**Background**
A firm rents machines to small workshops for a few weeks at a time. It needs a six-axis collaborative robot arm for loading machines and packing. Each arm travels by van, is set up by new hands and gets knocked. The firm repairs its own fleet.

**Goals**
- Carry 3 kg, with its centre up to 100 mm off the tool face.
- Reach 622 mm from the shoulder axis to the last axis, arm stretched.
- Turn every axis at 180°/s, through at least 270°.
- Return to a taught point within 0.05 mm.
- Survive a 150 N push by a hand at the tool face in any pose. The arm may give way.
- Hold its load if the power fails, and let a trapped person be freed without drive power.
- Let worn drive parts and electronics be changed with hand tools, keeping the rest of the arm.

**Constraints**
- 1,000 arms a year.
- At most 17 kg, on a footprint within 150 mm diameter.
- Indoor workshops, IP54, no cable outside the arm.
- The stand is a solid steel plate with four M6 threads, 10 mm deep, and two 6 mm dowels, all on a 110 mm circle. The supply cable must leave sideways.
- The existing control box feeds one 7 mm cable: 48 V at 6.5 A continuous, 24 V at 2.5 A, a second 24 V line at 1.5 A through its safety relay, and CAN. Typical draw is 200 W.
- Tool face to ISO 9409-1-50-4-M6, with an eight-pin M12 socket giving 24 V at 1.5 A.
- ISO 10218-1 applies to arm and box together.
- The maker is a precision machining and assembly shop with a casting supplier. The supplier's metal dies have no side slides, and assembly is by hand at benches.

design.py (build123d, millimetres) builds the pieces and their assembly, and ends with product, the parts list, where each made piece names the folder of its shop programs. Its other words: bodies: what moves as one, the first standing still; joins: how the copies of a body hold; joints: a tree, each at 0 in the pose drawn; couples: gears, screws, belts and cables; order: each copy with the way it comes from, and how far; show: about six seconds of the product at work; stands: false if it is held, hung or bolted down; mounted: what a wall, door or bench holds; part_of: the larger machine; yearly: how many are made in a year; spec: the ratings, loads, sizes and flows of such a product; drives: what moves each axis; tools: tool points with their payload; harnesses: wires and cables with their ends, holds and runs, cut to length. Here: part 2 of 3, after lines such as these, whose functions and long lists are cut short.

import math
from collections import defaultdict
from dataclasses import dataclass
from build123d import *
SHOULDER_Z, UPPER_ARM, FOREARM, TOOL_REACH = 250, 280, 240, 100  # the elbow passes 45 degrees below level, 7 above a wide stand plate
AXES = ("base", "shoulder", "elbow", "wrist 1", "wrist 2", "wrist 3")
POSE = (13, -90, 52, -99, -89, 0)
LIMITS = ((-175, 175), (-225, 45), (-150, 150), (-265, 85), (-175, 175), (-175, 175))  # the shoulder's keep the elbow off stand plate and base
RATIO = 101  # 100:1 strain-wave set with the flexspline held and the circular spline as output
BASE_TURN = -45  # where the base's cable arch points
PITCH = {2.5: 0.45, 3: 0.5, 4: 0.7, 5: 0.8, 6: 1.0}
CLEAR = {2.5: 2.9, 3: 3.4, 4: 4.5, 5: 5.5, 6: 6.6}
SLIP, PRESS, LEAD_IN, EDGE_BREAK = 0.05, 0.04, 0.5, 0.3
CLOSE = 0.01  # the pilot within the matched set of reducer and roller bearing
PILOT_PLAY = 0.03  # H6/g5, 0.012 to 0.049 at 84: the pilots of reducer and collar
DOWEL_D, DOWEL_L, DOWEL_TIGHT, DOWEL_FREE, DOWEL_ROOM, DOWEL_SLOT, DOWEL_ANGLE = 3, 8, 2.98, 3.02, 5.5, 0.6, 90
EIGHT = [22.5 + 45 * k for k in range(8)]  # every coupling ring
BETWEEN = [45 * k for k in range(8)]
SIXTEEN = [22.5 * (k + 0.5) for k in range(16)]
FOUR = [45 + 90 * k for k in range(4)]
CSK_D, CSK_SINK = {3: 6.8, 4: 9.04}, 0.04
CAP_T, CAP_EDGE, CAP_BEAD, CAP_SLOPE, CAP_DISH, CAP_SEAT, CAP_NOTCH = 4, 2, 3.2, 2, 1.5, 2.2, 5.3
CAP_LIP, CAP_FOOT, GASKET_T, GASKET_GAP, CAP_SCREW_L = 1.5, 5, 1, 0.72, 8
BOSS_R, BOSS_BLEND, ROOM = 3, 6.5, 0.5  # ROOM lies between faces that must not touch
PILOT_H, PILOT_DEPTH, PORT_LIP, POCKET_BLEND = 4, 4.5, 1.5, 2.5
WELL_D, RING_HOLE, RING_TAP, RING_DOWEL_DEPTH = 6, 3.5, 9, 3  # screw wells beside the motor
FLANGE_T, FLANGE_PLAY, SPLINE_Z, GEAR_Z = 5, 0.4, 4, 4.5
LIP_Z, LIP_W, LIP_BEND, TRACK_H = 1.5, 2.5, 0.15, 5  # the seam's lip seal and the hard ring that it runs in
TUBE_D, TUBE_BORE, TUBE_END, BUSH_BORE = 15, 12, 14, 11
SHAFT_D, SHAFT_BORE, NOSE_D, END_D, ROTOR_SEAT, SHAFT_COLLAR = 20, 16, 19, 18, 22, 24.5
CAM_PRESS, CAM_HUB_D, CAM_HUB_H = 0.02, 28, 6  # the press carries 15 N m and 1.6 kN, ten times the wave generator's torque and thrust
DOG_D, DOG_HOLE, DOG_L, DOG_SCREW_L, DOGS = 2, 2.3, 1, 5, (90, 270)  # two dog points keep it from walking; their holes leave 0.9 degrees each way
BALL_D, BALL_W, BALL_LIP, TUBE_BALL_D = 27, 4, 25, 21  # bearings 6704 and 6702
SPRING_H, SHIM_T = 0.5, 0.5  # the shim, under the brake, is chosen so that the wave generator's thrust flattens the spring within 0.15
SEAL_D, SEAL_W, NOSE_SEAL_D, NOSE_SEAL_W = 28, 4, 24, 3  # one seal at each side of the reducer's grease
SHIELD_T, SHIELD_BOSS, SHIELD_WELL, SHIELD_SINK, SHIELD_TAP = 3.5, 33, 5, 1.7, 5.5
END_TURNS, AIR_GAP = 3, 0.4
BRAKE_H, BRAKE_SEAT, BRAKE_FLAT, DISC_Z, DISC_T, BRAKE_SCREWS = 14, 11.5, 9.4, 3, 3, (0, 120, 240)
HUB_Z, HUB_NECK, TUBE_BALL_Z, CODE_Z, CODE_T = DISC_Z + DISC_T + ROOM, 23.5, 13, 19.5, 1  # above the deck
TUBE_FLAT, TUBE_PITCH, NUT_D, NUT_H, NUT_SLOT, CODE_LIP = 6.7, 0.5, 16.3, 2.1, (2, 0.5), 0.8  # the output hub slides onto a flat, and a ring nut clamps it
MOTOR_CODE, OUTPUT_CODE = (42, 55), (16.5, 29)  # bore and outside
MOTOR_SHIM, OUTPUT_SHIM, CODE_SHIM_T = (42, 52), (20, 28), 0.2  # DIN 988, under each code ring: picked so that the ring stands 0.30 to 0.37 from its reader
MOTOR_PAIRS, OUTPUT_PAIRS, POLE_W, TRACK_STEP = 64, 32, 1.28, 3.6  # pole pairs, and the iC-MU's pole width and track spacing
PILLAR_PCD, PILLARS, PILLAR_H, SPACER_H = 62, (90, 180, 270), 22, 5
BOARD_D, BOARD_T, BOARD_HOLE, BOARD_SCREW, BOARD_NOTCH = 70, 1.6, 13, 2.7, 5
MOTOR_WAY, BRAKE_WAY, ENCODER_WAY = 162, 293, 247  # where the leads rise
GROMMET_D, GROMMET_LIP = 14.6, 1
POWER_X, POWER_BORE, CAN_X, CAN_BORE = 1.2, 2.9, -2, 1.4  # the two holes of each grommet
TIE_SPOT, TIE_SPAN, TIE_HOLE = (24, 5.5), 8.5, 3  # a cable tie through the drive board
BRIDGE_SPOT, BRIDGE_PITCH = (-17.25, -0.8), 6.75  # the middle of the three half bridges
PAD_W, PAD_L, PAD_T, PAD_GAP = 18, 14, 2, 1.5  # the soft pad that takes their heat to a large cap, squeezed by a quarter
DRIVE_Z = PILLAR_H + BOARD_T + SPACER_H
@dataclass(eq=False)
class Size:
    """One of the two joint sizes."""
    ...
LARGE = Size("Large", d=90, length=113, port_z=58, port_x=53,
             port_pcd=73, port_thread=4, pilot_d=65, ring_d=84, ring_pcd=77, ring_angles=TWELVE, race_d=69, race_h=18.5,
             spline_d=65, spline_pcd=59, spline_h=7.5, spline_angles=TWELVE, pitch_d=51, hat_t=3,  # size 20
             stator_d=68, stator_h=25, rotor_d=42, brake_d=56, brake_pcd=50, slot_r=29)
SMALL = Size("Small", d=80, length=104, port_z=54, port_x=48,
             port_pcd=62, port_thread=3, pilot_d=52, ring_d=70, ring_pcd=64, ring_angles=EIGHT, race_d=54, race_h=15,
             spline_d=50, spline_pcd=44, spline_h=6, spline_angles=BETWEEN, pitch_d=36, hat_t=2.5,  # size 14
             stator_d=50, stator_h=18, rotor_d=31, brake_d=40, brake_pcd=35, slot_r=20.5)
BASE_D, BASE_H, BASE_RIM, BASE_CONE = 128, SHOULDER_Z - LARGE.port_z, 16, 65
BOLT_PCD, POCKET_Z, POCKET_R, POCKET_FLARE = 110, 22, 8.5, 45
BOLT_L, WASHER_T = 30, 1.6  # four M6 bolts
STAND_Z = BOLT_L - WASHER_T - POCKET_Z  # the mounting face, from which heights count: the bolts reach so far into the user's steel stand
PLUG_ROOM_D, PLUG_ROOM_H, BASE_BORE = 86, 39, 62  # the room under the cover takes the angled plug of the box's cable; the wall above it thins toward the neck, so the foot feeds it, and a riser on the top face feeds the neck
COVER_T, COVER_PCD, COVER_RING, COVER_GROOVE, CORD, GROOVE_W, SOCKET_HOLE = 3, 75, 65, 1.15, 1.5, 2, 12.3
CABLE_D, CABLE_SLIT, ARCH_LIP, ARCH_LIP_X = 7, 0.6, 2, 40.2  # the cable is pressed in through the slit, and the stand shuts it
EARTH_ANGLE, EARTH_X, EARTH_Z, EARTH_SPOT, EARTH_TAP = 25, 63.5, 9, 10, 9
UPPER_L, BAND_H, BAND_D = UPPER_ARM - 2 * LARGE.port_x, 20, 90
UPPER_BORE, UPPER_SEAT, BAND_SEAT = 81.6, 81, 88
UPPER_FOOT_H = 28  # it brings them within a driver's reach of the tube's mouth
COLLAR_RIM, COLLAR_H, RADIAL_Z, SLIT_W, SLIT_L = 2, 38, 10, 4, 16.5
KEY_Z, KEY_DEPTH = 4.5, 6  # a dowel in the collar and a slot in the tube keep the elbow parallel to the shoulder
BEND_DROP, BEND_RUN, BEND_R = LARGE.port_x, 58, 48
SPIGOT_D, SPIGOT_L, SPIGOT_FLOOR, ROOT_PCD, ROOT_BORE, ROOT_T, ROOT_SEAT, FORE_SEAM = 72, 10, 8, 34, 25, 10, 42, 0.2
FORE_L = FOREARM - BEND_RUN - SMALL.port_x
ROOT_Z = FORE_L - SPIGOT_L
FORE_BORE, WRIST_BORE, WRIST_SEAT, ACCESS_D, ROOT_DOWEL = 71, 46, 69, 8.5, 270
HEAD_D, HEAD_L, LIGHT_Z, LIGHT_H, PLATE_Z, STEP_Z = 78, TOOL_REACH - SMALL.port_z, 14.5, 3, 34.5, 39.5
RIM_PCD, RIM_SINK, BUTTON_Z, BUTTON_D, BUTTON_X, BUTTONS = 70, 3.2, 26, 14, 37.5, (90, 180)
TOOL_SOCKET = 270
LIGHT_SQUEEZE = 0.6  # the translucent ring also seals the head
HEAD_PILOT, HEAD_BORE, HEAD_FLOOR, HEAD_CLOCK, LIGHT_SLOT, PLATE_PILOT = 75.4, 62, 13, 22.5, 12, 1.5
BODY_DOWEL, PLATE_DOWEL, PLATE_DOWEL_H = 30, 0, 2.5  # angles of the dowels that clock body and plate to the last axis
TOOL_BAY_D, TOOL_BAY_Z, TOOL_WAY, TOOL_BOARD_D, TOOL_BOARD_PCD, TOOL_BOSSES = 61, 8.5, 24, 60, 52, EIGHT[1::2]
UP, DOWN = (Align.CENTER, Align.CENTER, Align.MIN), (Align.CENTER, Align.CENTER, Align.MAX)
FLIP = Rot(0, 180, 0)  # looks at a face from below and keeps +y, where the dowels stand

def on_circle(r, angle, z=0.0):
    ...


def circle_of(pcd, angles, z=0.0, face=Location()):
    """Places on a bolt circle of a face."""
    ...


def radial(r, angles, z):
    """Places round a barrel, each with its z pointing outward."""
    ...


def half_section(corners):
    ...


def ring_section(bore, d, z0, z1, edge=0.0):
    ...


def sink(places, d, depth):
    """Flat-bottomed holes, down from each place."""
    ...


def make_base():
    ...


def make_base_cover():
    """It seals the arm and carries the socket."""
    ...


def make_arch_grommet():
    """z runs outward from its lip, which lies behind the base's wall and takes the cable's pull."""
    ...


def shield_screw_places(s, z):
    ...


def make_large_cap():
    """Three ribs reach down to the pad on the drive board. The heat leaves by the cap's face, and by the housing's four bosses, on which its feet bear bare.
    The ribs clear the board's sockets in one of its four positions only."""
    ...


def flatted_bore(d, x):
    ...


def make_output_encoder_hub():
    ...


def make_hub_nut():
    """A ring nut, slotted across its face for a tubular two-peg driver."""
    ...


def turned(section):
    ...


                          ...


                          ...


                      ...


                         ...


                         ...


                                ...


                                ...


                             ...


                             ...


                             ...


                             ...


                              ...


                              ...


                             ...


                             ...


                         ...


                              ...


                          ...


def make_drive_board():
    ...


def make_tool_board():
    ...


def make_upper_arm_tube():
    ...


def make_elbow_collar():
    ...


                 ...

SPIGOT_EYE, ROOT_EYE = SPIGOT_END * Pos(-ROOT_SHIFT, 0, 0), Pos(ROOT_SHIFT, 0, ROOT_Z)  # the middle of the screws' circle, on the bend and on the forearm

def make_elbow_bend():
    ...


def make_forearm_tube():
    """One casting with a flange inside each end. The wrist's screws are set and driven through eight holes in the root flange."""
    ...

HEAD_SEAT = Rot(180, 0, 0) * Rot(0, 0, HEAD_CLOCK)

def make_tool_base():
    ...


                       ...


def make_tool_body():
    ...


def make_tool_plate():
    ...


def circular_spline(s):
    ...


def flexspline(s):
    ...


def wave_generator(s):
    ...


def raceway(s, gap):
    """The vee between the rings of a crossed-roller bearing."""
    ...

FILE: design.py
def roller_inner_ring(s):
    bore, r, recess, top = s.pitch_d / 2 + 0.5, s.race_d / 2, (s.spline_d + CLOSE) / 2, s.hat_z - 1
    with BuildPart() as part:
        revolve(half_section([(bore, s.race_z), (recess, s.race_z), (recess, s.race_z - 1), (r, s.race_z - 1), *raceway(s, 0), (r, top), (bore, top)]), Axis.Z)
        sink(circle_of(s.spline_pcd, s.spline_angles, top), 5.8, top - s.race_seat)
        sink(circle_of(s.spline_pcd, s.spline_angles, top), CLEAR[3], top - s.race_z)
    return part.part


def roller_outer_ring(s):
    bore, rim = s.race_d / 2 + SLIP, (s.ring_d - PILOT_PLAY) / 2
    with BuildPart() as part:
        revolve(half_section([(bore, s.race_z), (rim, s.race_z, 0.3), (rim, s.hat_z, 0.3), (bore, s.hat_z), *raceway(s, SLIP)[::-1]]), Axis.Z)
        sink(circle_of(s.ring_pcd, s.ring_angles, s.hat_z), 3, RING_TAP)
        sink(circle_of(s.ring_pcd, [s.ring_dowel], s.hat_z), DOWEL_TIGHT, RING_DOWEL_DEPTH)
    return part.part


def stator(s):
    """Twelve teeth, each with its coil."""
    bore, r = s.rotor_d / 2 + AIR_GAP, (s.stator_d - SLIP) / 2
    with BuildPart() as part:
        revolve(half_section(ring_section(2 * bore, 2 * r, s.stator_z, s.stator_top, 0.3)), Axis.Z)
        with BuildSketch(Plane.XY.offset(s.stator_z)):
            with PolarLocations(bore, 12, MOTOR_WAY + 15):
                Rectangle(2 * (r - bore - 3), 1.5)
        extrude(amount=s.stator_h, mode=Mode.SUBTRACT)
    return part.part


def rotor(s):
    """Ten magnets on a yoke."""
    low, high = s.stator_z + END_TURNS, s.stator_top - END_TURNS
    with BuildPart() as part:
        revolve(half_section(ring_section(ROTOR_SEAT, s.rotor_d, low, high, 0.3)), Axis.Z)
        with BuildSketch(Plane.XY.offset(low)):
            with PolarLocations(s.rotor_d / 2, 10):
                Rectangle(4, 1.2)
        extrude(amount=high - low, mode=Mode.SUBTRACT)
    return part.part


def brake_body(s):
    """Its fixed plate lies on the deck; armature, springs and coil are above the disc."""
    bore, coil, room = SHAFT_D / 2 + ROOM, HUB_NECK / 2 + ROOM, s.brake_pcd / 2 - 3.2
    with BuildPart() as part:
        revolve(half_section([(bore, 0), (s.brake_d / 2, 0), (s.brake_d / 2, BRAKE_H, 0.3), (coil, BRAKE_H), (coil, DISC_Z + DISC_T + SLIP), (room, DISC_Z + DISC_T + SLIP),
                              (room, DISC_Z - SLIP), (bore, DISC_Z - SLIP)]), Axis.Z)
        sink(circle_of(s.brake_pcd, BRAKE_SCREWS, BRAKE_H), CLEAR[2.5], BRAKE_H)
        with BuildSketch(Plane.XY.offset(BRAKE_SEAT)):
            with PolarLocations(s.brake_pcd / 2 + 2, len(BRAKE_SCREWS)):
                SlotCenterToCenter(4, 5.2)
        extrude(amount=BRAKE_H, mode=Mode.SUBTRACT)
    return part.part


def brake_disc(s):
    with BuildPart() as part:
        Cylinder(s.brake_pcd / 2 - 3.6, DISC_T, align=UP)
        extrude(flatted_bore(SHAFT_D + 0.06, BRAKE_FLAT + 0.03), DISC_T, mode=Mode.SUBTRACT)
    return part.part


def make_ball_bearing_inner_ring():
    return turned([(SHAFT_D / 2, 0, 0.2), (11.2, 0), (11.2, 1.2), (12.6, 1.2), (12.6, 2.8), (11.2, 2.8), (11.2, BALL_W), (SHAFT_D / 2, BALL_W, 0.2)])


def make_ball_bearing_outer_ring():
    return turned([(11.7, 0), (BALL_D / 2, 0, 0.2), (BALL_D / 2, BALL_W, 0.2), (11.7, BALL_W), (11.7, 2.83), (12.63, 2.83), (12.63, 1.17), (11.7, 1.17)])


def make_tube_bearing_inner_ring():
    return turned([(TUBE_D / 2, 0, 0.2), (8.5, 0), (8.5, 1.2), (9.7, 1.2), (9.7, 2.8), (8.5, 2.8), (8.5, BALL_W), (TUBE_D / 2, BALL_W, 0.2)])


def make_tube_bearing_outer_ring():
    return turned([(9, 0), (TUBE_BALL_D / 2, 0, 0.2), (TUBE_BALL_D / 2, BALL_W, 0.2), (9, BALL_W), (9, 2.83), (9.73, 2.83), (9.73, 1.17), (9, 1.17)])


def make_wave_spring(): return turned(ring_section(24, 26.6, 0, SPRING_H))
def make_shim(): return turned(ring_section(24, 26.8, 0, SHIM_T))


def shaft_seal(bore, d, width):
    """Its lip points to z = 0."""
    r, rim, back = bore / 2, d / 2, width - 1.2
    return turned([(r, 0.6), (r + 1.2, 0.6), (r + 1.2, back), (rim - 1, back), (rim - 1, 0), (rim + 0.1, 0), (rim + 0.1, width, 0.3), (r + 0.6, width), (r, 1.4)])


def seam_seal(s):
    """It sits in the flange's groove; its thin lip leans toward the seam, and is drawn into the track by what it bends."""
    root, tip = s.lip_root / 2, s.track_bore / 2 + LIP_BEND
    return turned([(root, 0), (root + 0.7, 0), (root + 0.7, LIP_W - 0.8), (tip - 0.35, 0.2), (tip, 0.5), (root + 1, LIP_W - 0.6), (root + 1, LIP_W), (root, LIP_W)])


def o_ring(bore):
    with BuildPart() as part:
        Torus((bore + CORD) / 2, CORD / 2)
    return part.part


def code_ring(sizes): return turned(ring_section(*sizes, 0, CODE_T, 0.15))


def make_tube_bush():
    bore, r = BUSH_BORE / 2, (TUBE_BORE - SLIP) / 2
    return turned([(bore, -1, 0.8), (8, -1, 0.3), (8, 0), (r, 0), (r, 5, 0.2), (bore, 5)])


def make_grommet():
    lip, neck, top = GROMMET_D / 2, BOARD_HOLE / 2, BOARD_T + GROMMET_LIP
    with BuildPart() as part:
        revolve(half_section([(0, -GROMMET_LIP), (lip, -GROMMET_LIP, 0.6), (lip, 0), (neck, 0), (neck, BOARD_T), (lip, BOARD_T), (lip, top, 0.4), (0, top)]), Axis.Z)
        for x, bore in ((POWER_X, POWER_BORE), (CAN_X, CAN_BORE)):
            with Locations((x, 0)):
                Hole(bore / 2)
    return part.part


def make_thermal_pad():
    with BuildPart() as part:
        Box(PAD_W, PAD_L, PAD_T, align=UP)
    return part.part


STUD_L, SOCKET_L = 4.5, 4  # a pillar's male and female threads


def pillar(height):
    with BuildPart() as part:
        with BuildSketch():
            RegularPolygon(2.25, 6, major_radius=False)
        extrude(amount=height)
        Cylinder(1.25, STUD_L, align=DOWN)
        sink([Pos(0, 0, height)], 2.5, SOCKET_L)
    return part.part


PANEL_THREAD, PANEL_L = 7, 11  # buttons and sockets, from the face that they bear on


def panel_shank():
    return [(0, -PANEL_L), (4.5, -PANEL_L), (4.5, -PANEL_THREAD), (6, -PANEL_THREAD, 0.4), (6, 0)]


def make_button():
    return turned([*panel_shank(), (6.8, 0), (6.8, 1.5, 0.3), (5.5, 1.5), (5.5, 1), (5.1, 1), (5.1, 1.7, 0.3), (0, 1.7)])


def make_base_socket():
    with BuildPart() as part:
        revolve(half_section([*panel_shank(), (6.8, 0), (6.8, 2.5, 0.3), (4.5, 2.5), (4.5, -3), (0, -3)]), Axis.Z)
        sink(circle_of(6, BETWEEN[::2], -3), 1.3, 4)
        sink(circle_of(6, BETWEEN[1::2], -3), 0.8, 4)
    return part.part


PANEL_NUT_H = 3


def make_socket_nut():
    with BuildPart() as part:
        with BuildSketch():
            RegularPolygon(8.5, 6, major_radius=False)
        extrude(amount=PANEL_NUT_H)
        Hole(6)
    return part.part


def make_tool_socket():
    with BuildPart() as part:
        revolve(half_section([*panel_shank(), (6.8, 0), (6.8, 3, 0.3), (6, 3), (6, 11, 0.5), (4.2, 11), (4.2, 2), (0, 2)]), Axis.Z)  # IEC 61076-2-101, M12 A-coded
        with Locations(*circle_of(5.5, [360 * k / 7 for k in range(7)], 2), Pos(0, 0, 2)):
            Cylinder(0.4, 6, align=UP)
    return part.part


def hex_socket(top, across, depth):
    with BuildSketch(Plane.XY.offset(top)) as sketch:
        RegularPolygon(across / 2, 6, major_radius=False)
    extrude(sketch.sketch, -depth, mode=Mode.SUBTRACT)


def screw(d, length, head, key):
    """head: its outline from the shank to the top."""
    with BuildPart() as part:
        revolve(half_section([(0, -length), (d / 2, -length, 0.12 * d), *head, (0, head[-1][1])]), Axis.Z)
        hex_socket(head[-1][1], key, 0.4 * d)
    return part.part


def cap_screw(d, length):
    head_d, key = {2.5: (4.5, 2), 3: (5.5, 2.5), 4: (7, 3), 5: (8.5, 4), 6: (10, 5)}[d]
    return screw(d, length, [(d / 2, 0), (head_d / 2, 0), (head_d / 2, d, d / 10)], key)


def button_screw(d, length):
    head_d, high, key = {2.5: (4.7, 1.4, 1.5), 4: (7.6, 2.2, 2.5)}[d]
    return screw(d, length, [(d / 2, 0), (head_d / 2, 0), (head_d / 2, 0.15 * high), (0.45 * head_d, 0.4 * high), (0.21 * head_d, high)], key)


def make_dog_screw():
    shoulder = DOG_L - DOG_SCREW_L
    with BuildPart() as part:
        revolve(half_section([(0, -DOG_SCREW_L), (DOG_D / 2, -DOG_SCREW_L, 0.15), (DOG_D / 2, shoulder), (1.5, shoulder, 0.3), (1.5, 0), (0, 0)]), Axis.Z)
        hex_socket(0, 1.5, 2)
    return part.part


def countersunk_screw(d, length): return screw(d, length, [(d / 2, -0.62 * d), (1.12 * d, 0)], {3: 2, 4: 2.5}[d])
def make_dowel(): return turned([(0, 0), (DOWEL_D / 2, 0, 0.3), (DOWEL_D / 2, DOWEL_L, 0.3), (0, DOWEL_L)])
def washer(bore, d, t): return turned(ring_section(bore, d, 0, t))


def turn_z(angle):
    return Rot(0, 0, angle)


AT_BASE = Pos(0, 0, STAND_Z) * turn_z(BASE_TURN)
SEAT_1 = AT_BASE * Pos(0, 0, BASE_H)
AT_1 = SEAT_1 * turn_z(180 + POSE[0])
SEAT_2 = AT_1 * LARGE.port
AT_2 = SEAT_2 * turn_z(90 - POSE[1])
AT_3 = AT_2 * Pos(UPPER_ARM, 0, 0) * turn_z(180)
SEAT_3 = AT_3 * turn_z(180 - POSE[2])
AT_4 = SEAT_3 * Pos(FOREARM, 0, SMALL.port_z - BEND_DROP) * FLIP
SEAT_4 = AT_4 * turn_z(270 + POSE[3])
AT_5 = SEAT_4 * SMALL.port.inverse()
SEAT_5 = AT_5 * turn_z(180 + POSE[4])
AT_6 = SEAT_5 * SMALL.port.inverse()
AT_HEAD = AT_6 * turn_z(POSE[5]) * Rot(180, 0, 0)
SEAT_6 = AT_HEAD * HEAD_SEAT
AT_UPPER, AT_COLLAR, AT_FORE = AT_2 * LARGE.port, AT_3 * LARGE.port, AT_4 * SMALL.port


@dataclass(eq=False)
class Drive:
    """One joint: its housing's frame and link, and the frame and link of the face that its output is screwed to."""
    name: str
    size: Size
    at: Location
    link: str
    seat: Location
    output: str
    sense: int

    def __post_init__(self):
        self.rotor, self.copy = self.name + " rotor", {}


LINKS = ("foot", "turret", "upper arm", "forearm", "first wrist", "second wrist", "tool head")
DRIVES = [Drive(AXES[0], LARGE, AT_1, LINKS[1], SEAT_1, LINKS[0], 1), Drive(AXES[1], LARGE, AT_2, LINKS[2], SEAT_2, LINKS[1], -1),
          Drive(AXES[2], LARGE, AT_3, LINKS[2], SEAT_3, LINKS[3], -1), Drive(AXES[3], SMALL, AT_4, LINKS[3], SEAT_4, LINKS[4], 1),
          Drive(AXES[4], SMALL, AT_5, LINKS[4], SEAT_5, LINKS[5], 1), Drive(AXES[5], SMALL, AT_6, LINKS[5], SEAT_6, LINKS[6], 1)]
J1, J2, J3, J4, J5, J6 = DRIVES

# ================================================================ places, bodies, joins and order
# Every screw and pillar is set with medium threadlocker; flange sealant closes the coupling faces, the collar and the tool plate
places, bodies, joins = defaultdict(list), {link: [] for link in LINKS}, []


def point(frame, xyz=(0, 0, 0)):
    return [round(v, 3) for v in (frame * Pos(*xyz)).position]


def way(frame, xyz=(0, 0, 1)):
    return [round(v, 6) for v in (frame * Pos(*xyz)).position - frame.position]


def put(steps, piece, where, body, come=None, travel=30):
    """Places copies of a piece as the next step; come is the way they come from. Gives the first copy's name."""
    names = []
    for place in where if isinstance(where, list) else [where]:
        places[piece].append(place)
        names.append(f"{piece}-{len(places[piece])}")
    bodies.setdefault(body, []).extend(names)
    steps.append({"put": names, **({"from": come, "travel": travel} if come else {})})
    return names[0]


def together(steps):
    """The last two steps are the two parts of one unit."""
    steps[-1]["put"] = steps.pop(-2)["put"] + steps[-1]["put"]


def put_group(steps, name, built, come, travel):
    steps += [{"group": name, "steps": built}, {"put": ["@" + name], "from": come, "travel": travel}]


def dowel_in(steps, holder, face, pcd, body, angle=DOWEL_ANGLE, depth=DOWEL_L / 2):
    joins.append([put(steps, "Dowel", circle_of(pcd, [angle], -depth, face), body, way(face), 12), holder, "press"])


def coupling_screws(steps, s, face, body, travel=30):
    put(steps, "Screw M4x12" if s is LARGE else "Screw M3x10", circle_of(s.port_pcd, EIGHT, FLANGE_T, face), body, way(face), travel)


def build_output(steps, j, holder):
    """Output flange with its cable tube and seals, circular spline, roller bearing and flexspline, on the link that the joint drives."""
    s, c, back, aside = j.size, j.copy, way(j.at), []
    dowel_in(steps, holder, j.seat, s.port_pcd, j.output)
    c["flange"] = put(aside, f"{s.name} output flange", j.seat, j.output)
    seal = put(aside, "Nose seal", j.seat * Pos(0, 0, SPLINE_Z) * FLIP, j.output, back, 12)
    c["tube"] = tube = put(aside, f"{s.name} cable tube", j.seat, j.output, back, 12)
    bush = put(aside, "Tube bush", j.seat * Pos(0, 0, -PILOT_H), j.output, way(j.at * FLIP), 12)
    dowel_in(aside, c["flange"], j.seat * Pos(0, 0, SPLINE_Z), s.spline_pcd, j.output, s.spline_dowel)
    put(aside, f"{s.name} seam seal", j.seat * Pos(0, 0, LIP_Z), j.output, back, 100)
    joins.extend([[seal, c["flange"], "press"], [tube, c["flange"], "press"], [bush, tube, "glue"]])
    put_group(steps, j.name + " flange", aside, back, 20)
    coupling_screws(steps, s, j.seat, j.output)
    c["spline"] = put(steps, f"{s.name} circular spline", j.seat, j.output, back, 100)
    bearing = []
    ring = put(bearing, f"{s.name} roller bearing outer ring", j.at, j.link)
    put(bearing, f"{s.name} roller bearing inner ring", j.seat, j.output)
    together(bearing)
    dowel_in(bearing, ring, j.at * Pos(0, 0, s.hat_z), s.ring_pcd, j.link, s.ring_dowel, RING_DOWEL_DEPTH)  # pressed with the outer ring on an anvil; it lines up flexspline and motor unit
    put_group(steps, j.name + " bearing", bearing, back, 100)
    put(steps, "Screw M3x25" if s is LARGE else "Screw M3x20", circle_of(s.spline_pcd, s.spline_angles, s.race_seat, j.seat), j.output, back, 40)
    c["flexspline"] = put(steps, f"{s.name} flexspline", j.at, j.link, back, 100)


def coded_hub(kind, deck, body):
    """An encoder hub whose ring is bonded on beforehand, over the shim that the gauged heights of shoulder, hub, pillars and reader ask for.
    It seats on its shaft's shoulder, and is drawn off by its two threads."""
    aside = []
    hub = put(aside, f"{kind} encoder hub", deck, body)
    shim = put(aside, f"{kind} code shim", deck * Pos(0, 0, CODE_Z), body, way(deck), 10)
    ring = put(aside, f"{kind} code ring", deck * Pos(0, 0, CODE_Z + CODE_SHIM_T), body, way(deck), 10)
    joins.extend([[shim, hub, "glue"], [ring, shim, "glue"]])
    return hub, aside


def build_motor(steps, j):
    """The motor unit: housing, motor, wave generator, brake and motor code ring. It is built and run on the bench, lowered over the reducer,
    and screwed down through the wells while the motor turns slowly, so that the gear centres itself within the pilot's play.
    The seams have no cover ring and no screw outside, so a joint is parted here: the unit lifts off its reducer with all that its side port carries, which stays shut."""
    s, c, back, front = j.size, j.copy, way(j.at), way(j.at * FLIP)
    spindle, shield, motor, deck = [], [], [], j.at * Pos(0, 0, s.deck)
    c["shaft"] = put(spindle, f"{s.name} rotor shaft", j.at, j.rotor)
    c["rotor"] = put(spindle, f"{s.name} rotor", j.at, j.rotor, back, 50)
    sleeve = put(spindle, "Rotor sleeve", j.at * Pos(0, 0, s.stator_top - END_TURNS), j.rotor, back, 40)
    joins.extend([[c["rotor"], c["shaft"], "glue"], [sleeve, c["shaft"], "glue"]])
    for z, come in ((s.ball_z, front), (s.wall, back)):
        joins.append([put(spindle, "Ball bearing inner ring", j.at * Pos(0, 0, z), j.rotor), c["shaft"], "press"])
        put(spindle, "Ball bearing outer ring", j.at * Pos(0, 0, z), j.link, come, 40)
        together(spindle)
    plate = put(shield, f"{s.name} end shield", j.at, j.link)
    joins.append([put(shield, "Shaft seal", j.at * Pos(0, 0, s.seal_z), j.link, front, 10), plate, "press"])
    put_group(spindle, j.name + " shield", shield, front, 45)
    c["cam"] = put(spindle, f"{s.name} wave generator", j.at, j.rotor, front, 25)
    joins.append([c["cam"], c["shaft"], "press"])
    for place in radial((NOSE_D + CAM_PRESS) / 2 + DOG_SCREW_L - DOG_L, DOGS, s.dog_z):
        put(spindle, "Dog screw", j.at * place, j.rotor, way(j.at * place), 20)
    c["housing"] = put(motor, f"{s.name} housing", j.at, j.link)
    joins.append([put(motor, f"{s.name} seal track", j.at, j.link, front, 10), c["housing"], "glue"])
    c["stator"] = put(motor, f"{s.name} stator", j.at, j.link, front, 70)
    joins.append([c["stator"], c["housing"], "glue"])
    put_group(motor, j.name + " spindle", spindle, front, 90)
    joins.append([plate, c["housing"], "press"])
    put(motor, "Button screw M2.5x6", [j.at * place for place in shield_screw_places(s, s.shield_z + SHIELD_SINK)], j.link, front, 45)
    put(motor, "Wave spring", deck * Pos(0, 0, -SHIM_T - SPRING_H), j.link, back, 55)
    put(motor, "Shim", deck * Pos(0, 0, -SHIM_T), j.link, back, 55)
    c["brake"] = put(motor, f"{s.name} brake", deck, j.link)
    put(motor, f"{s.name} brake disc", deck * Pos(0, 0, DISC_Z), j.rotor, back, 55)
    together(motor)
    put(motor, "Screw M2.5x16", circle_of(s.brake_pcd, BRAKE_SCREWS, BRAKE_SEAT, deck), j.link, back, 55)
    hub, aside = coded_hub("Motor", deck, j.rotor)
    joins.append([hub, c["shaft"], "press"])
    put(aside, "Tube bearing inner ring", deck * Pos(0, 0, TUBE_BALL_Z), j.output)
    joins.append([put(aside, "Tube bearing outer ring", deck * Pos(0, 0, TUBE_BALL_Z), j.rotor, back, 12), hub, "glue"])
    together(aside)
    put_group(motor, j.name + " motor hub", aside, back, 45)
    put_group(steps, j.name + " motor", motor, back, 100)
    put(steps, "Screw M3x16", circle_of(s.ring_pcd, s.ring_angles, s.well_z, j.at), j.link, back, 95)


def build_bay(steps, j):
    """Output code ring and boards, from the cap's end."""
    c, back, deck = j.copy, way(j.at), j.at * Pos(0, 0, j.size.deck)
    tube_end = j.seat * Pos(0, 0, j.size.deck)
    put_group(steps, j.name + " output hub", coded_hub("Output", tube_end, j.output)[1], back, 40)
    put(steps, "Hub nut", tube_end * Pos(0, 0, CODE_Z), j.output, back, 40)
    put(steps, "Long pillar", circle_of(PILLAR_PCD, PILLARS, 0, deck), j.link, back, 55)
    c["encoder"] = put(steps, "Encoder board", deck * Pos(0, 0, PILLAR_H), j.link, back, 35)
    put(steps, "Short pillar", circle_of(PILLAR_PCD, PILLARS, PILLAR_H + BOARD_T, deck), j.link, back, 35)
    c["board"] = put(steps, "Drive board", deck * Pos(0, 0, DRIVE_Z), j.link, back)
    put(steps, "Button screw M2.5x5", circle_of(PILLAR_PCD, PILLARS, DRIVE_Z + BOARD_T, deck), j.link, back)
    c["grommet"] = put(steps, "Grommet", deck * Pos(0, 0, DRIVE_Z), j.link, back, 20)


def build_joint(steps, j, holder):
    build_output(steps, j, holder)
    build_motor(steps, j)
    build_bay(steps, j)


def close_cap(steps, j):
    s, back = j.size, way(j.at)
    if s is LARGE:
        joins.append([put(steps, "Thermal pad", j.at * Pos(*BRIDGE_SPOT, s.deck + DRIVE_Z + BOARD_T), j.link, back, 20), j.copy["board"], "glue"])
    put(steps, f"{s.name} gasket", j.at * Pos(0, 0, s.rim), j.link, back, 15)
    put(steps, f"{s.name} cap", j.at * Pos(0, 0, s.rim), j.link, back, 15)
    put(steps, f"{s.name} cap screw", circle_of(s.cap_pcd, FOUR, s.rim + CAP_SEAT, j.at), j.link, back, 15)


def build_lower_arm(steps):
    """Base, first two joints and upper arm tube."""
    base = put(steps, "Base", AT_BASE, "foot")
    cover, earth, down, aside = AT_BASE * Pos(0, 0, PLUG_ROOM_H - COVER_T), AT_BASE * radial(EARTH_X, [EARTH_ANGLE], EARTH_Z)[0], [0, 0, -1], []
    put(steps, "Base O-ring", AT_BASE * Pos(0, 0, PLUG_ROOM_H + COVER_GROOVE / 2), "foot", down, 45)
    put(aside, "Base cover", cover, "foot")
    put(aside, "Base socket", cover * FLIP, "foot", down, 15)
    put(aside, "Socket nut", cover * Pos(0, 0, COVER_T), "foot", way(cover), 15)
    put_group(steps, "base cover", aside, down, 55)
    put(steps, "Countersunk screw M3x8", circle_of(COVER_PCD, FOUR, -CSK_SINK, cover * FLIP), "foot", down, 50)
    joins.append([put(steps, "Arch grommet", AT_BASE * Plane.YZ.offset(ARCH_LIP_X).location, "foot", down, 20), base, "glue"])  # rubber-toughened cyanoacrylate, round its crown
    put(steps, "Washer M4", earth, "foot", way(earth))
    put(steps, "Earth screw", earth * Pos(0, 0, 0.8), "foot", way(earth))
    build_joint(steps, J1, base)
    build_joint(steps, J2, J1.copy["housing"])
    dowel_in(steps, J2.copy["housing"], AT_UPPER, LARGE.port_pcd, "upper arm")
    put(steps, "Upper arm tube", AT_UPPER, "upper arm", way(AT_UPPER), 20)
    put(steps, "Screw M4x35", circle_of(LARGE.port_pcd, EIGHT, UPPER_FOOT_H, AT_UPPER), "upper arm", way(AT_UPPER), UPPER_L + 10)


def build_forearm(steps):
    """From the tool base inward: three wrist joints, forearm, bend, elbow joint and collar."""
    build_joint(steps, J6, put(steps, "Tool base", AT_HEAD, "tool head"))
    build_joint(steps, J5, J6.copy["housing"])
    build_joint(steps, J4, J5.copy["housing"])
    dowel_in(steps, J4.copy["housing"], AT_FORE, SMALL.port_pcd, "forearm")
    inward, root, keyed = way(AT_FORE), AT_FORE * Pos(0, 0, ROOT_Z), []
    dowel_in(keyed, put(keyed, "Forearm tube", AT_FORE, "forearm"), root, SMALL.port_pcd, "forearm", ROOT_DOWEL)
    put_group(steps, "forearm tube", keyed, inward, 20)
    coupling_screws(steps, SMALL, AT_FORE, "forearm", FORE_L + 15)
    bend = put(steps, "Elbow bend", SEAT_3, "forearm", inward, 20)
    for place in circle_of(ROOT_PCD, BETWEEN, SPIGOT_FLOOR, AT_FORE * ROOT_EYE):  # run in with a bit ratchet and tightened with a torque wrench, through the bend's open end
        put(steps, "Screw M4x16", place, "forearm")
        steps[-1]["path"] = [way(AT_FORE, (0, 0, 40)), [a - b for a, b in zip(point(SEAT_3, (0, 0, -30)), point(place, (0, 0, 40)))], way(SEAT_3, (0, 0, 45))]
    build_joint(steps, J3, bend)
    dowel_in(steps, J3.copy["housing"], AT_COLLAR, LARGE.port_pcd, "upper arm")
    keyed = []
    dowel_in(keyed, put(keyed, "Elbow collar", AT_COLLAR, "upper arm"), AT_COLLAR * radial(UPPER_SEAT / 2, [0], KEY_Z)[0], 0, "upper arm", depth=KEY_DEPTH)
    put_group(steps, "collar", keyed, way(AT_COLLAR), 20)
    put(steps, "Screw M4x45", circle_of(LARGE.port_pcd, EIGHT, COLLAR_H, AT_COLLAR), "upper arm", way(AT_COLLAR), 50)

def build_head(steps):
    out = way(AT_HEAD)
    put(steps, "Tool board", AT_HEAD * Pos(0, 0, HEAD_FLOOR), "tool head", out, 15)
    put(steps, "Button screw M2.5x6", circle_of(TOOL_BOARD_PCD, TOOL_BOSSES, HEAD_FLOOR + BOARD_T, AT_HEAD), "tool head", out, 15)
    put(steps, "Grommet", AT_HEAD * Pos(0, 0, HEAD_FLOOR), "tool head", out, 15)
    dowel_in(steps, "Tool base-1", AT_HEAD * Pos(0, 0, HEAD_FLOOR), RIM_PCD, "tool head", BODY_DOWEL)
    put(steps, "Light ring", AT_HEAD * Pos(0, 0, LIGHT_Z - LIGHT_SQUEEZE / 2), "tool head", out, 15)
    body = put(steps, "Tool body", AT_HEAD, "tool head", out, 20)
    dowel_in(steps, body, AT_HEAD * Pos(0, 0, PLATE_Z), RIM_PCD, "tool head", PLATE_DOWEL, DOWEL_L - PLATE_DOWEL_H)
    for piece, place in zip(("Button", "Button", "Tool socket"), radial(BUTTON_X, [*BUTTONS, TOOL_SOCKET], BUTTON_Z)):
        put(steps, piece, AT_HEAD * place, "tool head", way(AT_HEAD * place), 15)
    put(steps, "Tool plate", AT_HEAD, "tool head", out, 15)
    put(steps, "Screw M3x30", circle_of(RIM_PCD, EIGHT, STEP_Z - RIM_SINK, AT_HEAD), "tool head", out, 45)


def build_robot():
    """Two halves, joined under the band; then the covers, and the bolts into the stand."""
    steps, outer_arm = [], []
    build_lower_arm(steps)
    build_forearm(outer_arm)
    put_group(steps, "outer arm", outer_arm, way(AT_UPPER), COLLAR_H + 10)
    for place in radial(BAND_SEAT / 2 - CSK_SINK, SIXTEEN, UPPER_L - RADIAL_Z):
        put(steps, "Countersunk screw M4x12", AT_UPPER * place, "upper arm", way(AT_UPPER * place), 15)
    put(steps, "Band", AT_UPPER * Pos(0, 0, UPPER_L - BAND_H), "upper arm", way(AT_UPPER * FLIP), BAND_H + 5)
    build_head(steps)
    for j in DRIVES:
        close_cap(steps, j)
    for angle, place in zip(FOUR, circle_of(BOLT_PCD, FOUR, POCKET_Z, AT_BASE)):
        for piece, z in (("Washer M6", 0), ("Mounting bolt", WASHER_T)):
            put(steps, piece, place * Pos(0, 0, z), "foot")
            steps[-1]["path"] = [[0, 0, BOLT_L + 2], way(AT_BASE, on_circle(200, angle))]
    return steps


order = build_robot()


def copies(piece, shape):
    return [place * shape for place in places[piece]]


if __name__ == "__main__":
    assembly = Compound(children=[
        *copies("Base", make_base()),  # Base
        *copies("Base cover", make_base_cover()),  # Base cover
        *copies("Arch grommet", make_arch_grommet()),  # Arch grommet
        *copies("Large housing", make_large_housing()),  # Large housing
        *copies("Large cap", make_large_cap()),  # Large cap
        *copies("Large gasket", make_large_gasket()),  # Large gasket
        *copies("Large output flange", make_large_output_flange()),  # Large output flange
        *copies("Large seal track", make_large_seal_track()),  # Large seal track
        *copies("Large cable tube", make_large_cable_tube()),  # Large cable tube
        *copies("Large rotor shaft", make_large_rotor_shaft()),  # Large rotor shaft
        *copies("Large end shield", make_large_end_shield()),  # Large end shield
        *copies("Small housing", make_small_housing()),  # Small housing
        *copies("Small cap", make_small_cap()),  # Small cap
        *copies("Small gasket", make_small_gasket()),  # Small gasket
        *copies("Small output flange", make_small_output_flange()),  # Small output flange
        *copies("Small seal track", make_small_seal_track()),  # Small seal track
        *copies("Small cable tube", make_small_cable_tube()),  # Small cable tube
        *copies("Small rotor shaft", make_small_rotor_shaft()),  # Small rotor shaft
        *copies("Small end shield", make_small_end_shield()),  # Small end shield
        *copies("Rotor sleeve", make_rotor_sleeve()),  # Rotor sleeve
        *copies("Motor encoder hub", make_motor_encoder_hub()),  # Motor encoder hub
        *copies("Output encoder hub", make_output_encoder_hub()),  # Output encoder hub
        *copies("Hub nut", make_hub_nut()),  # Hub nut
        *copies("Encoder board", make_encoder_board()),  # Encoder board
        *copies("Drive board", make_drive_board()),  # Drive board
        *copies("Upper arm tube", make_upper_arm_tube()),  # Upper arm tube
        *copies("Elbow collar", make_elbow_collar()),  # Elbow collar
        *copies("Band", make_band()),  # Band
        *copies("Elbow bend", make_elbow_bend()),  # Elbow bend
        *copies("Forearm tube", make_forearm_tube()),  # Forearm tube
        *copies("Tool base", make_tool_base()),  # Tool base
        *copies("Tool board", make_tool_board()),  # Tool board
        *copies("Light ring", make_light_ring()),  # Light ring
        *copies("Tool body", make_tool_body()),  # Tool body
        *copies("Tool plate", make_tool_plate()),  # Tool plate
        *copies("Large circular spline", circular_spline(LARGE)),  # Large circular spline
        *copies("Large flexspline", flexspline(LARGE)),  # Large flexspline
        *copies("Large wave generator", wave_generator(LARGE)),  # Large wave generator
        *copies("Large roller bearing inner ring", roller_inner_ring(LARGE)),  # Large roller bearing inner ring
        *copies("Large roller bearing outer ring", roller_outer_ring(LARGE)),  # Large roller bearing outer ring
        *copies("Large stator", stator(LARGE)),  # Large stator
        *copies("Large rotor", rotor(LARGE)),  # Large rotor
        *copies("Large brake", brake_body(LARGE)),  # Large brake
        *copies("Large brake disc", brake_disc(LARGE)),  # Large brake disc
        *copies("Large seam seal", seam_seal(LARGE)),  # Large seam seal
        *copies("Small circular spline", circular_spline(SMALL)),  # Small circular spline
        *copies("Small flexspline", flexspline(SMALL)),  # Small flexspline
        *copies("Small wave generator", wave_generator(SMALL)),  # Small wave generator
        *copies("Small roller bearing inner ring", roller_inner_ring(SMALL)),  # Small roller bearing inner ring
        *copies("Small roller bearing outer ring", roller_outer_ring(SMALL)),  # Small roller bearing outer ring
        *copies("Small stator", stator(SMALL)),  # Small stator
        *copies("Small rotor", rotor(SMALL)),  # Small rotor
        *copies("Small brake", brake_body(SMALL)),  # Small brake
        *copies("Small brake disc", brake_disc(SMALL)),  # Small brake disc
        *copies("Small seam seal", seam_seal(SMALL)),  # Small seam seal
        *copies("Base O-ring", o_ring(COVER_RING)),  # Base O-ring
        *copies("Ball bearing inner ring", make_ball_bearing_inner_ring()),  # Ball bearing inner ring
        *copies("Ball bearing outer ring", make_ball_bearing_outer_ring()),  # Ball bearing outer ring
        *copies("Wave spring", make_wave_spring()),  # Wave spring
        *copies("Shim", make_shim()),  # Shim
        *copies("Tube bearing inner ring", make_tube_bearing_inner_ring()),  # Tube bearing inner ring
        *copies("Tube bearing outer ring", make_tube_bearing_outer_ring()),  # Tube bearing outer ring
        *copies("Shaft seal", shaft_seal(SHAFT_D, SEAL_D, SEAL_W)),  # Shaft seal
        *copies("Nose seal", shaft_seal(END_D, NOSE_SEAL_D, NOSE_SEAL_W)),  # Nose seal
        *copies("Tube bush", make_tube_bush()),  # Tube bush
        *copies("Grommet", make_grommet()),  # Grommet
        *copies("Thermal pad", make_thermal_pad()),  # Thermal pad
        *copies("Button", make_button()),  # Button
        *copies("Base socket", make_base_socket()),  # Base socket
        *copies("Socket nut", make_socket_nut()),  # Socket nut
        *copies("Tool socket", make_tool_socket()),  # Tool socket
        *copies("Dowel", make_dowel()),  # Dowel
        *copies("Motor code ring", code_ring(MOTOR_CODE)),  # Motor code ring
        *copies("Output code ring", code_ring(OUTPUT_CODE)),  # Output code ring
        *copies("Motor code shim", washer(*MOTOR_SHIM, CODE_SHIM_T)),  # Motor code shim
        *copies("Output code shim", washer(*OUTPUT_SHIM, CODE_SHIM_T)),  # Output code shim
        *copies("Long pillar", pillar(PILLAR_H)),  # Long pillar
        *copies("Short pillar", pillar(SPACER_H)),  # Short pillar
        *copies("Large cap screw", button_screw(2.5, CAP_SCREW_L)),  # Large cap screw
        *copies("Small cap screw", button_screw(2.5, CAP_SCREW_L)),  # Small cap screw
        *copies("Screw M2.5x16", cap_screw(2.5, 16)),  # Screw M2.5x16
        *copies("Screw M3x10", cap_screw(3, 10)),  # Screw M3x10
        *copies("Screw M3x16", cap_screw(3, 16)),  # Screw M3x16
        *copies("Screw M3x20", cap_screw(3, 20)),  # Screw M3x20
        *copies("Screw M3x25", cap_screw(3, 25)),  # Screw M3x25
        *copies("Screw M3x30", cap_screw(3, 30)),  # Screw M3x30
        *copies("Screw M4x12", cap_screw(4, 12)),  # Screw M4x12
        *copies("Screw M4x16", cap_screw(4, 16)),  # Screw M4x16
        *copies("Screw M4x35", cap_screw(4, 35)),  # Screw M4x35
        *copies("Screw M4x45", cap_screw(4, 45)),  # Screw M4x45
        *copies("Button screw M2.5x5", button_screw(2.5, 5)),  # Button screw M2.5x5
        *copies("Button screw M2.5x6", button_screw(2.5, 6)),  # Button screw M2.5x6
        *copies("Earth screw", button_screw(4, 8)),  # Earth screw
        *copies("Countersunk screw M3x8", countersunk_screw(3, 8)),  # Countersunk screw M3x8
        *copies("Countersunk screw M4x12", countersunk_screw(4, 12)),  # Countersunk screw M4x12
        *copies("Dog screw", make_dog_screw()),  # Dog screw
        *copies("Washer M4", washer(4.3, 9, 0.8)),  # Washer M4
        *copies("Washer M6", washer(6.4, 12, WASHER_T)),  # Washer M6
        *copies("Mounting bolt", cap_screw(6, BOLT_L)),  # Mounting bolt
    ])

# ================================================================ product
WHITE, SILVER = "#eeeeee paint", "aluminium"


def made(name, material, finish, **more):
    return {name: {"folder": name.lower().replace(" ", "_"), "material": material, "finish": finish, **more}}


def bought(name, what, material, finish, grams, **more):
    return {name: {"bought": what, "material": material, "finish": finish, "grams": grams, **more}}


def thread(d, start, end, male=False, pitch=None):
    return {"male": male, "d": d, "pitch": pitch or PITCH[d], "from": list(start), "to": list(end)}


def joint_pieces(s, reducer, motor, brake, grams):
    n, bearing = s.name, f"crossed roller bearing {s.pitch_d + 1}x{s.ring_d}x{s.race_h} with mounting holes, outside g5, sealed"
    return {
        **made(f"{n} housing", "aluminium A356", WHITE), **made(f"{n} cap", "aluminium A380", WHITE), **made(f"{n} gasket", "foam", "light grey rubber"),
        **made(f"{n} output flange", "aluminium 7075-T6", SILVER), **made(f"{n} seal track", "aluminium 6061-T6", SILVER),
        **made(f"{n} cable tube", "aluminium 6061-T6", SILVER, threads=[thread(TUBE_END, (0, 0, s.deck + CODE_Z + NUT_H), (0, 0, s.deck + CODE_Z), male=True, pitch=TUBE_PITCH)]),
        **made(f"{n} rotor shaft", "alloy steel 42CrMo4", "steel"), **made(f"{n} end shield", "aluminium 6061-T6", SILVER),
        **bought(f"{n} circular spline", reducer, "steel", "blackened steel", grams["spline"]),
        **bought(f"{n} flexspline", reducer, "steel", "steel", grams["flexspline"]),
        **bought(f"{n} wave generator", reducer, "steel", "steel", grams["cam"],
                 threads=[thread(3, on_circle(CAM_HUB_D / 2, a, s.dog_z), on_circle(NOSE_D / 2, a, s.dog_z)) for a in DOGS]),
        **bought(f"{n} roller bearing inner ring", bearing, "steel", "steel", grams["inner"]),
        **bought(f"{n} roller bearing outer ring", bearing, "steel", "steel", grams["outer"],
                 threads=[thread(3, on_circle(s.ring_pcd / 2, a, s.hat_z), on_circle(s.ring_pcd / 2, a, s.hat_z - RING_TAP)) for a in s.ring_angles]),
        **bought(f"{n} stator", motor, "steel", "copper", grams["stator"]), **bought(f"{n} rotor", motor, "steel", "steel", grams["rotor"]),
        **bought(f"{n} brake", brake, "steel", "blackened steel", grams["brake"]), **bought(f"{n} brake disc", brake, "steel", "brown plastic", grams["disc"]),
        **bought(f"{n} seam seal", f"outward rotary lip seal {s.lip_root}x{s.track_bore}x{LIP_W}, springless, made to size", "rubber NBR", "black rubber", 0.8)}


def pillar_threads(height):
    return [thread(2.5, (0, 0, 0), (0, 0, -STUD_L), male=True), thread(2.5, (0, 0, height), (0, 0, height - SOCKET_L))]


panel_thread = [thread(12, (0, 0, 0), (0, 0, -PANEL_THREAD), male=True, pitch=1)]
pieces = {
    **made("Base", "aluminium A356", WHITE), **made("Base cover", "aluminium 5052-H32", SILVER), **made("Arch grommet", "rubber EPDM", "black rubber"),
    **joint_pieces(LARGE, "strain wave reducer component set, high-torque hat type, size 20, 100:1, flange 84, wave generator bored 19 with a flat", "frameless servo motor kit 68x25, 48 V 300 W, 0.95 N m, 6 A, with thermistor",
                   "spring-applied brake 56x14, 24 V 6 W, 0.9 N m", dict(spline=70, flexspline=55, cam=95, inner=165, outer=245, stator=355, rotor=135, brake=185, disc=12)),
    **joint_pieces(SMALL, "strain wave reducer component set, high-torque hat type, size 14, 100:1, wave generator bored 19 with a flat", "frameless servo motor kit 50x18, 48 V 80 W, 0.25 N m, 2 A, with thermistor",
                   "spring-applied brake 40x14, 24 V 4 W, 0.32 N m", dict(spline=42, flexspline=38, cam=45, inner=120, outer=172, stator=135, rotor=32, brake=78, disc=4)),
    **{k: v for n in ("Rotor sleeve", "Motor encoder hub", "Output encoder hub", "Elbow collar", "Tool base", "Tool body", "Tool plate") for k, v in made(n, "aluminium 6061-T6", SILVER).items()},
    **{k: v for n in ("Upper arm tube", "Elbow bend", "Forearm tube") for k, v in made(n, "aluminium A356", WHITE).items()},
    **made("Band", "silicone", "#707070 rubber"), **made("Light ring", "silicone", "#d8fff0 rubber"),
    **made("Hub nut", "brass C360", "brass", threads=[thread(TUBE_END, (0, 0, NUT_H), (0, 0, 0), pitch=TUBE_PITCH)]),
    **made("Drive board", "FR4", "green plastic"), **made("Encoder board", "FR4", "green plastic"), **made("Tool board", "FR4", "green plastic"),
    **bought("Ball bearing inner ring", "thin-section ball bearing 6704-2RS, 20x27x4", "steel", "steel", 3),
    **bought("Ball bearing outer ring", "thin-section ball bearing 6704-2RS, 20x27x4", "steel", "steel", 3),
    **bought("Tube bearing inner ring", "thin-section ball bearing 6702-2RS, 15x21x4", "steel", "steel", 1.6),
    **bought("Tube bearing outer ring", "thin-section ball bearing 6702-2RS, 15x21x4", "steel", "steel", 1.8),
    **bought("Wave spring", "wave spring washer 24x26.6x0.35, free height 1.2, 25 N at 0.5", "spring steel", "steel", 0.3),
    **bought("Shim", "bearing shim 24x26.8, in steps of 0.05 from 0.3 to 0.7", "steel", "steel", 0.4),
    **bought("Shaft seal", "radial shaft seal 20x28x4 NBR", "rubber NBR", "black rubber", 2),
    **bought("Nose seal", "radial shaft seal 18x24x3 NBR, springless", "rubber NBR", "black rubber", 1),
    **bought("Motor code ring", f"magnetic nonius encoder ring 42x55, {MOTOR_PAIRS} pole pairs, poles {POLE_W} wide", "steel", "dark grey plastic", 5),
    **bought("Output code ring", f"magnetic nonius encoder ring 16.5x29, {OUTPUT_PAIRS} pole pairs, poles {POLE_W} wide", "steel", "dark grey plastic", 2.5),
    **bought("Motor code shim", "shim ring DIN 988 42x52, in steps of 0.05 from 0.1 to 0.4", "steel", "steel", 1.2),
    **bought("Output code shim", "shim ring DIN 988 20x28, in steps of 0.05 from 0.1 to 0.4", "steel", "steel", 0.5),
    **bought("Tube bush", "thin-walled flanged liner for a 12 mm bore", "PA6", "black plastic", 0.2),
    **bought("Grommet", "slit two-hole cable grommet for a 13 mm hole, grips 3 to 3.8 and 1.5 to 2 mm", "rubber EPDM", "black rubber", 0.6),
    **bought("Thermal pad", f"thermal gap pad {PAD_W}x{PAD_L}x{PAD_T}, 5 W/m K, 30 Shore 00, insulating, self-adhesive on one side", "silicone", "grey rubber", 1.5),
    **bought("Long pillar", f"hexagon spacer M2.5x{PILLAR_H}, male and female", "brass", "brass", 2.6, threads=pillar_threads(PILLAR_H)),
    **bought("Short pillar", "hexagon spacer M2.5x5, male and female", "brass", "brass", 0.8, threads=pillar_threads(SPACER_H)),
    **bought("Button", "sealed push button M12x1, flush, 24 V 50 mA, with leads", "aluminium", "black plastic", 5, threads=panel_thread),
    **bought("Base socket", "hybrid push-pull panel socket M12x1, 60 V, 4 poles of 8 A and 4 of 3 A, earth to the shell, with panel seal and potted leads", "brass", "black plastic", 10, threads=panel_thread),
    **bought("Socket nut", f"hexagon panel nut M12x1, 17 across, {PANEL_NUT_H} high", "brass", "chrome", 3.5, threads=[thread(12, (0, 0, PANEL_NUT_H), (0, 0, 0), pitch=1)]),
    **bought("Tool socket", "M12 panel connector, 8 pins, A-coded, 30 V 2 A, with leads", "brass", "chrome", 12, threads=panel_thread),
    **{f"{s.name} cap screw": {"bought": f"ISO7380 M2.5x{CAP_SCREW_L}", "finish": finish} for s, finish in ((LARGE, "zinc steel"), (SMALL, "blackened steel"))},
    **bought("Dog screw", f"set screw with dog point, DIN 915 M3x{DOG_SCREW_L}", "steel", "blackened steel", 0.2, threads=[thread(3, (0, 0, 0), (0, 0, DOG_L - DOG_SCREW_L), male=True)]),
    **{f"Screw {size}": {"bought": f"ISO4762 {size}", "finish": "blackened steel"} for size in ("M2.5x16", "M3x10", "M3x16", "M3x20", "M3x25", "M3x30", "M4x12", "M4x16", "M4x35", "M4x45")},
    "Button screw M2.5x5": {"bought": "ISO7380 M2.5x5"}, "Button screw M2.5x6": {"bought": "ISO7380 M2.5x6"}, "Earth screw": {"bought": "ISO7380 M4x8"},
    "Countersunk screw M3x8": {"bought": "ISO10642 M3x8"}, "Countersunk screw M4x12": {"bought": "ISO10642 M4x12"}, "Dowel": {"bought": "ISO2338 3x8"},
    "Washer M4": {"bought": "ISO7089 M4"}, "Washer M6": {"bought": "ISO7089 M6", "finish": "blackened steel"}, "Base O-ring": {"bought": f"ORING {COVER_RING}x{CORD}"},
    "Mounting bolt": {"bought": f"ISO4762 M6x{BOLT_L}", "finish": "blackened steel", "hosted": True},
}

joints, couples, drives = [], [], []
for k, j in enumerate(DRIVES):
    axis = way(j.at, (0, 0, j.sense))
    joints.append({"name": j.name, "type": "hinge", "on": LINKS[k], "moves": LINKS[k + 1], "at": point(j.at, (0, 0, j.size.race_z + j.size.race_h / 3)), "axis": axis,
                   "range": [limit - POSE[k] for limit in LIMITS[k]],
                   "holds_by": [j.copy["spline"], j.copy["flexspline"]]})  # their teeth clamp link to link while the brake holds the wave generator
    joints.append({"name": j.rotor, "type": "hinge", "on": j.link, "moves": j.rotor, "at": point(j.at, (0, 0, j.size.stator_z)), "axis": axis})
    housing_turns = j.link == LINKS[k + 1]
    couples.append({"follows": j.rotor, "drive": j.name, "ratio": -RATIO if housing_turns else RATIO, "unit": True,
                    "between": [j.copy["cam"], j.copy["flexspline" if housing_turns else "spline"]]})
    # At 75% efficiency, less 0.06 N m for the rotor's seals and bearings, the large motor gives 67 N m and 115 for a second, and its reducer bears 64 on average and 107 at peaks;
    # the small ones 14 and 33, 14 and 36. The stretched arm with its payload asks 57 N m of the shoulder (60 with the load 100 off the face) and 6 of the wrist.
    # Their brakes hold 91 and 32 at least. With the rotor's drag and the gear's losses they slip at 129 and 51, or 166 and 64 if 30% strong, under the 191 and 70 that the reducers
    # bear for a moment. If the power fails, the loaded, falling shoulder is stopped with 107 to 135 N m.
    rated, peak = (64, 105) if j.size is LARGE else (10, 28)
    drives.append({"joint": j.name, "by": [j.copy["stator"], j.copy["rotor"]], "rated": rated, "peak": peak, "speed": 180, "brake": True})

# ================================================================ wiring
# Three lines come from the control box, which is left out, through the base socket, and are looped through all six drive boards. Each has a supply of its own:
# +48V   the bridges only, on two wires and two contacts: 6.5 A without end and 12 A for a second, behind an electronic breaker and two contactors. At rated torque and top speed
#        a large joint takes 6.3 A and a small one 1.2; the planner holds the whole arm within the breaker's 310 and 570 W. The box's chopper lies on the arm's side of the contactors
#        and takes the braking energy from 51 V; all that hangs on this line in the arm bears 80 V, and each board clamps 12 A at 76.
# +24V   processors, encoders and lamps, 0.4 A, and the tool's 1.5 A, which the tool board limits to 2.0 at most: 2.4 A with the tool stalled, from a supply limited to 2.5.
#        It stays on in a stop, so the stop is watched and the gripper keeps its part.
# SAFE   24 V through the box's two-channel safety relay, 1.32 A from a supply limited to 1.5: the only supply of the brakes and gate drivers. No motor can feed it, and no tool can load it.
# GND    two wires and two contacts, each with 5.25 A when all three supplies are at their limits. The base is earthed through the socket's shell and its cover, and by the earth screw.
# CAN    a twisted pair with plugs of its own, ended in the box and on the tool board, with a common-mode choke at each transceiver.
# +12V   on each drive board from SAFE, 0.6 A, for the gate drivers;  +5V from +24V, 0.6 A, for the encoder board and the 3.3 V regulator of processor and CAN transceiver
# Each motor and its thermistor hang on its drive board (J3, motor leads): the large ones draw 6 A and 10 A for a second, the small ones 2 A and 4 A.
# Each brake hangs on that board's switch and 0.5 A fuse (J4, brake leads), both encoders on its SPI port (J5, encoder link); the two buttons are inputs of the tool board (J3, J4).
# The stop button on the box gives a category 1 stop: the drives ramp down within their peak torque, and after 0.5 s the relay's delayed contacts open +48V and SAFE,
# whatever the processors do. The bridges then lose their gate drive and the springs close all six brakes.
# To move the arm without drive power, the box's release switch feeds the 24 V lines alone, from a battery if need be. The head's second button then picks a joint, whose brake opens in short pulses while the first is held,
# or, with no processor, the release button on its drive board, for which the cap is taken off.
BUS = (*[("+48V", "red", 20)] * 2, *[("GND", "black", 20)] * 2, ("+24V", "orange", 22), ("SAFE", "violet", 24))
HEAD_BUS = ((None, None, None), *BUS[2:4], ("+24V", "orange", 20))
CAN_PAIR = (("CANH", "yellow", 26), ("CANL", "green", 26))
BREAKER_AMPS = 6.5
MOTOR_NETS = ("WINDING", "GND", None, None, "U", "V", "W", None)  # eight ways, where the bus has six: neither plug enters the other's socket
ENCODER_LINK = (("+5V", "red"), ("GND", "black"), ("SCK", "yellow"), ("MOSI", "green"), ("MISO", "blue"), ("CS_MOTOR", "white"), ("CS_OUTPUT", "grey"))
TOOL_COLOURS = ("white", "brown", "green", "yellow", "grey", "pink", "blue", "red")
RISER_R, COIL_R, COIL_Z, COIL_H, SPREAD = 33.5, 25, 80, 40, 2
harnesses = []


def in_bay(j, *spots):
    return [point(j.at * Pos(0, 0, j.size.deck), spot) for spot in spots]


def socket_of(j, ref, **more):
    return {"board": j.copy["board"], "ref": ref, **more}


def lead_of(copy, place):
    """The wires that a unit comes with; they leave along the place's z."""
    return {"on": copy, "by": "lead", "at": point(place), "out": way(place), "row": way(place, (0, 1, 0))}


def behind_panel(frame, r, angle, z):
    return frame * radial(r - PANEL_L, [angle], z)[0] * FLIP


def harness(name, after, ends, runs, wires, holds=None, skip=0):
    """wires: net, colour, gauge and amps of each pin; all are fine-stranded. skip: pins left empty at the first end."""
    harnesses.append({"name": name, "after": after, "ends": dict(zip("ab", ends)), "holds": holds or {}, "runs": runs,
                      "wires": [[net, f"a.{skip + pin}", f"b.{pin}", f"AWG{gauge} PTFE flex {colour}", amps] for pin, (net, colour, gauge, amps) in enumerate(wires, 1) if net]})


def bus_wires(beyond):
    """With the most that the joints they feed and the tool head can draw without end; doubled wires share it."""
    amps = {"+48V": min(BREAKER_AMPS, sum(6.3 if j.size is LARGE else 1.2 for j in beyond)), "+24V": 2.1 + 0.05 * len(beyond),
            "SAFE": sum(0.26 if j.size is LARGE else 0.18 for j in beyond)}
    amps["GND"] = sum(amps.values())
    cores = BUS if beyond else HEAD_BUS
    return [(*core, round(amps.get(core[0], 0) / cores.count(core), 2)) for core in cores]


@dataclass(eq=False)
class WireSet:
    """The power wires or the CAN pair, which run side by side from board to board."""
    window_ref: str
    tube_ref: str
    head_ref: str
    x: float  # in the grommets
    y: float  # in the window and under the tie
    d: float
    over: tuple  # the top of its loop into a drive board's grommet, and into the tool board's
    over_head: tuple
    grommet_loop: float
    head_loop: float
    tie_loop: float
    lengths: tuple  # through each joint


POWER = WireSet("J1", "J2", "J1", POWER_X, -1.2, 3.8, (6, -4), (7, 7), grommet_loop=30, head_loop=30, tie_loop=11, lengths=(243, 154, 386, 140, 140, 99))
CAN = WireSet("J6", "J7", "J5", CAN_X, 1.8, 1.8, (-2, 4), (-2, -4), grommet_loop=23, head_loop=22, tie_loop=10, lengths=(243, 157, 384, 143, 143, 99))


def bus_harness(line, name, after, ends, runs, beyond, holds, braided=None):
    if line is CAN:
        harness(f"CAN {name}", after, ends, [{"via": run, "cover": "twisted"} for run in runs], [(*core, 0.05) for core in CAN_PAIR], holds)
    else:
        harness(f"Bus {name}", after, ends, [{"via": run, "cover": "braid"} if run is braided else run for run in runs], bus_wires(beyond), holds, int(not beyond))


def board_tie(line, j, **more):
    """It keeps the twist off the plug."""
    return {"tie": j.copy["board"], "at": in_bay(j, (TIE_SPOT[0] + TIE_HOLE / 3, TIE_SPOT[1] + line.y, DRIVE_Z + BOARD_T + line.d / 2 + 0.2))[0], "along": way(j.at, (1, 0, 0)), **more}


def grommet_hold(line, copy, middle):
    return {"by": copy, "at": point(middle, (line.x, 0, 0)), "along": way(middle)}


def window_way(line, j, hold="tie"):
    """From the middle of the side port through the window, past the boards' rims and onto the drive board."""
    s, y = j.size, SPREAD * line.y
    return [point(j.at, (s.port_x - 5, y, s.port_z)), point(j.at, (s.window_x + 4, y, s.port_z + 10)), *in_bay(j, (RISER_R - 1, 2 + line.y, DRIVE_Z - 2)), hold, line.tie_loop]


def bus_through(line, j, far_end, far_way, **holds):
    """From a drive board in a loop into its grommet, and down the hollow shaft, where the power wires lie loose beside the twisted pair.
    The grommet is closed at the middle of the joint's travel, so that they twist 175 degrees each way in 90 mm or more."""
    board, middle = j.copy["board"], j.at * Pos(0, 0, j.size.deck + DRIVE_Z + BOARD_T / 2)
    near_end = socket_of(j, line.tube_ref, after=board)
    run = ["a", line.grommet_loop, point(middle, (*line.over, 4 + line.d)), "grommet", line.lengths[DRIVES.index(j)], *far_way, "b"]
    bus_harness(line, f"through {j.name}", f"@{j.name} flange", [near_end, far_end], [run],
                DRIVES[DRIVES.index(j) + (j not in (J1, J2)):], {"grommet": grommet_hold(line, j.copy["grommet"], middle), **holds})


def bus_between(line, j, neighbour, *points):
    bus_through(line, j, socket_of(neighbour, line.window_ref), [*(point(j.seat, (0, SPREAD * line.y, z)) for z in (j.size.deck, j.size.shoulder, FLANGE_T)), *points, *window_way(line, neighbour)], tie=board_tie(line, neighbour))


def bus_in_upper_arm(line):
    """One set from the shoulder's board to the elbow's, with a spare turn in the tube, which lets the halves stand 100 apart while its plug is passed through the collar and
    the elbow's window. It is plugged and tied under the elbow's cap."""
    tape = {"by": "tape", "on": "Upper arm tube-1", "at": point(AT_UPPER, on_circle((UPPER_BORE - line.d) / 2 - 0.8, 90 + 3.5 * line.y, COIL_Z)), "along": way(AT_UPPER)}
    coil = [point(AT_UPPER, on_circle(COIL_R, 90 + angle, COIL_Z + 14 - 2 * line.y + COIL_H * angle / 360)) for angle in BETWEEN[1:]]
    *spare, loop = ["tape", 295, *coil, point(AT_COLLAR, (0, 3 * line.y, COLLAR_H / 2)), *window_way(line, J3, "elbow tie")]
    runs = [["a", *window_way(line, J2)[::-1], 150, "tape"], spare, ["elbow tie", loop, "b"]]
    bus_harness(line, "in the upper arm", "Upper arm tube-1", [socket_of(J2, line.window_ref), socket_of(J3, line.window_ref, after="@outer arm")], runs, DRIVES[2:],
                {"tie": board_tie(line, J2), "tape": tape, "elbow tie": board_tie(line, J3, after="@outer arm")}, spare)
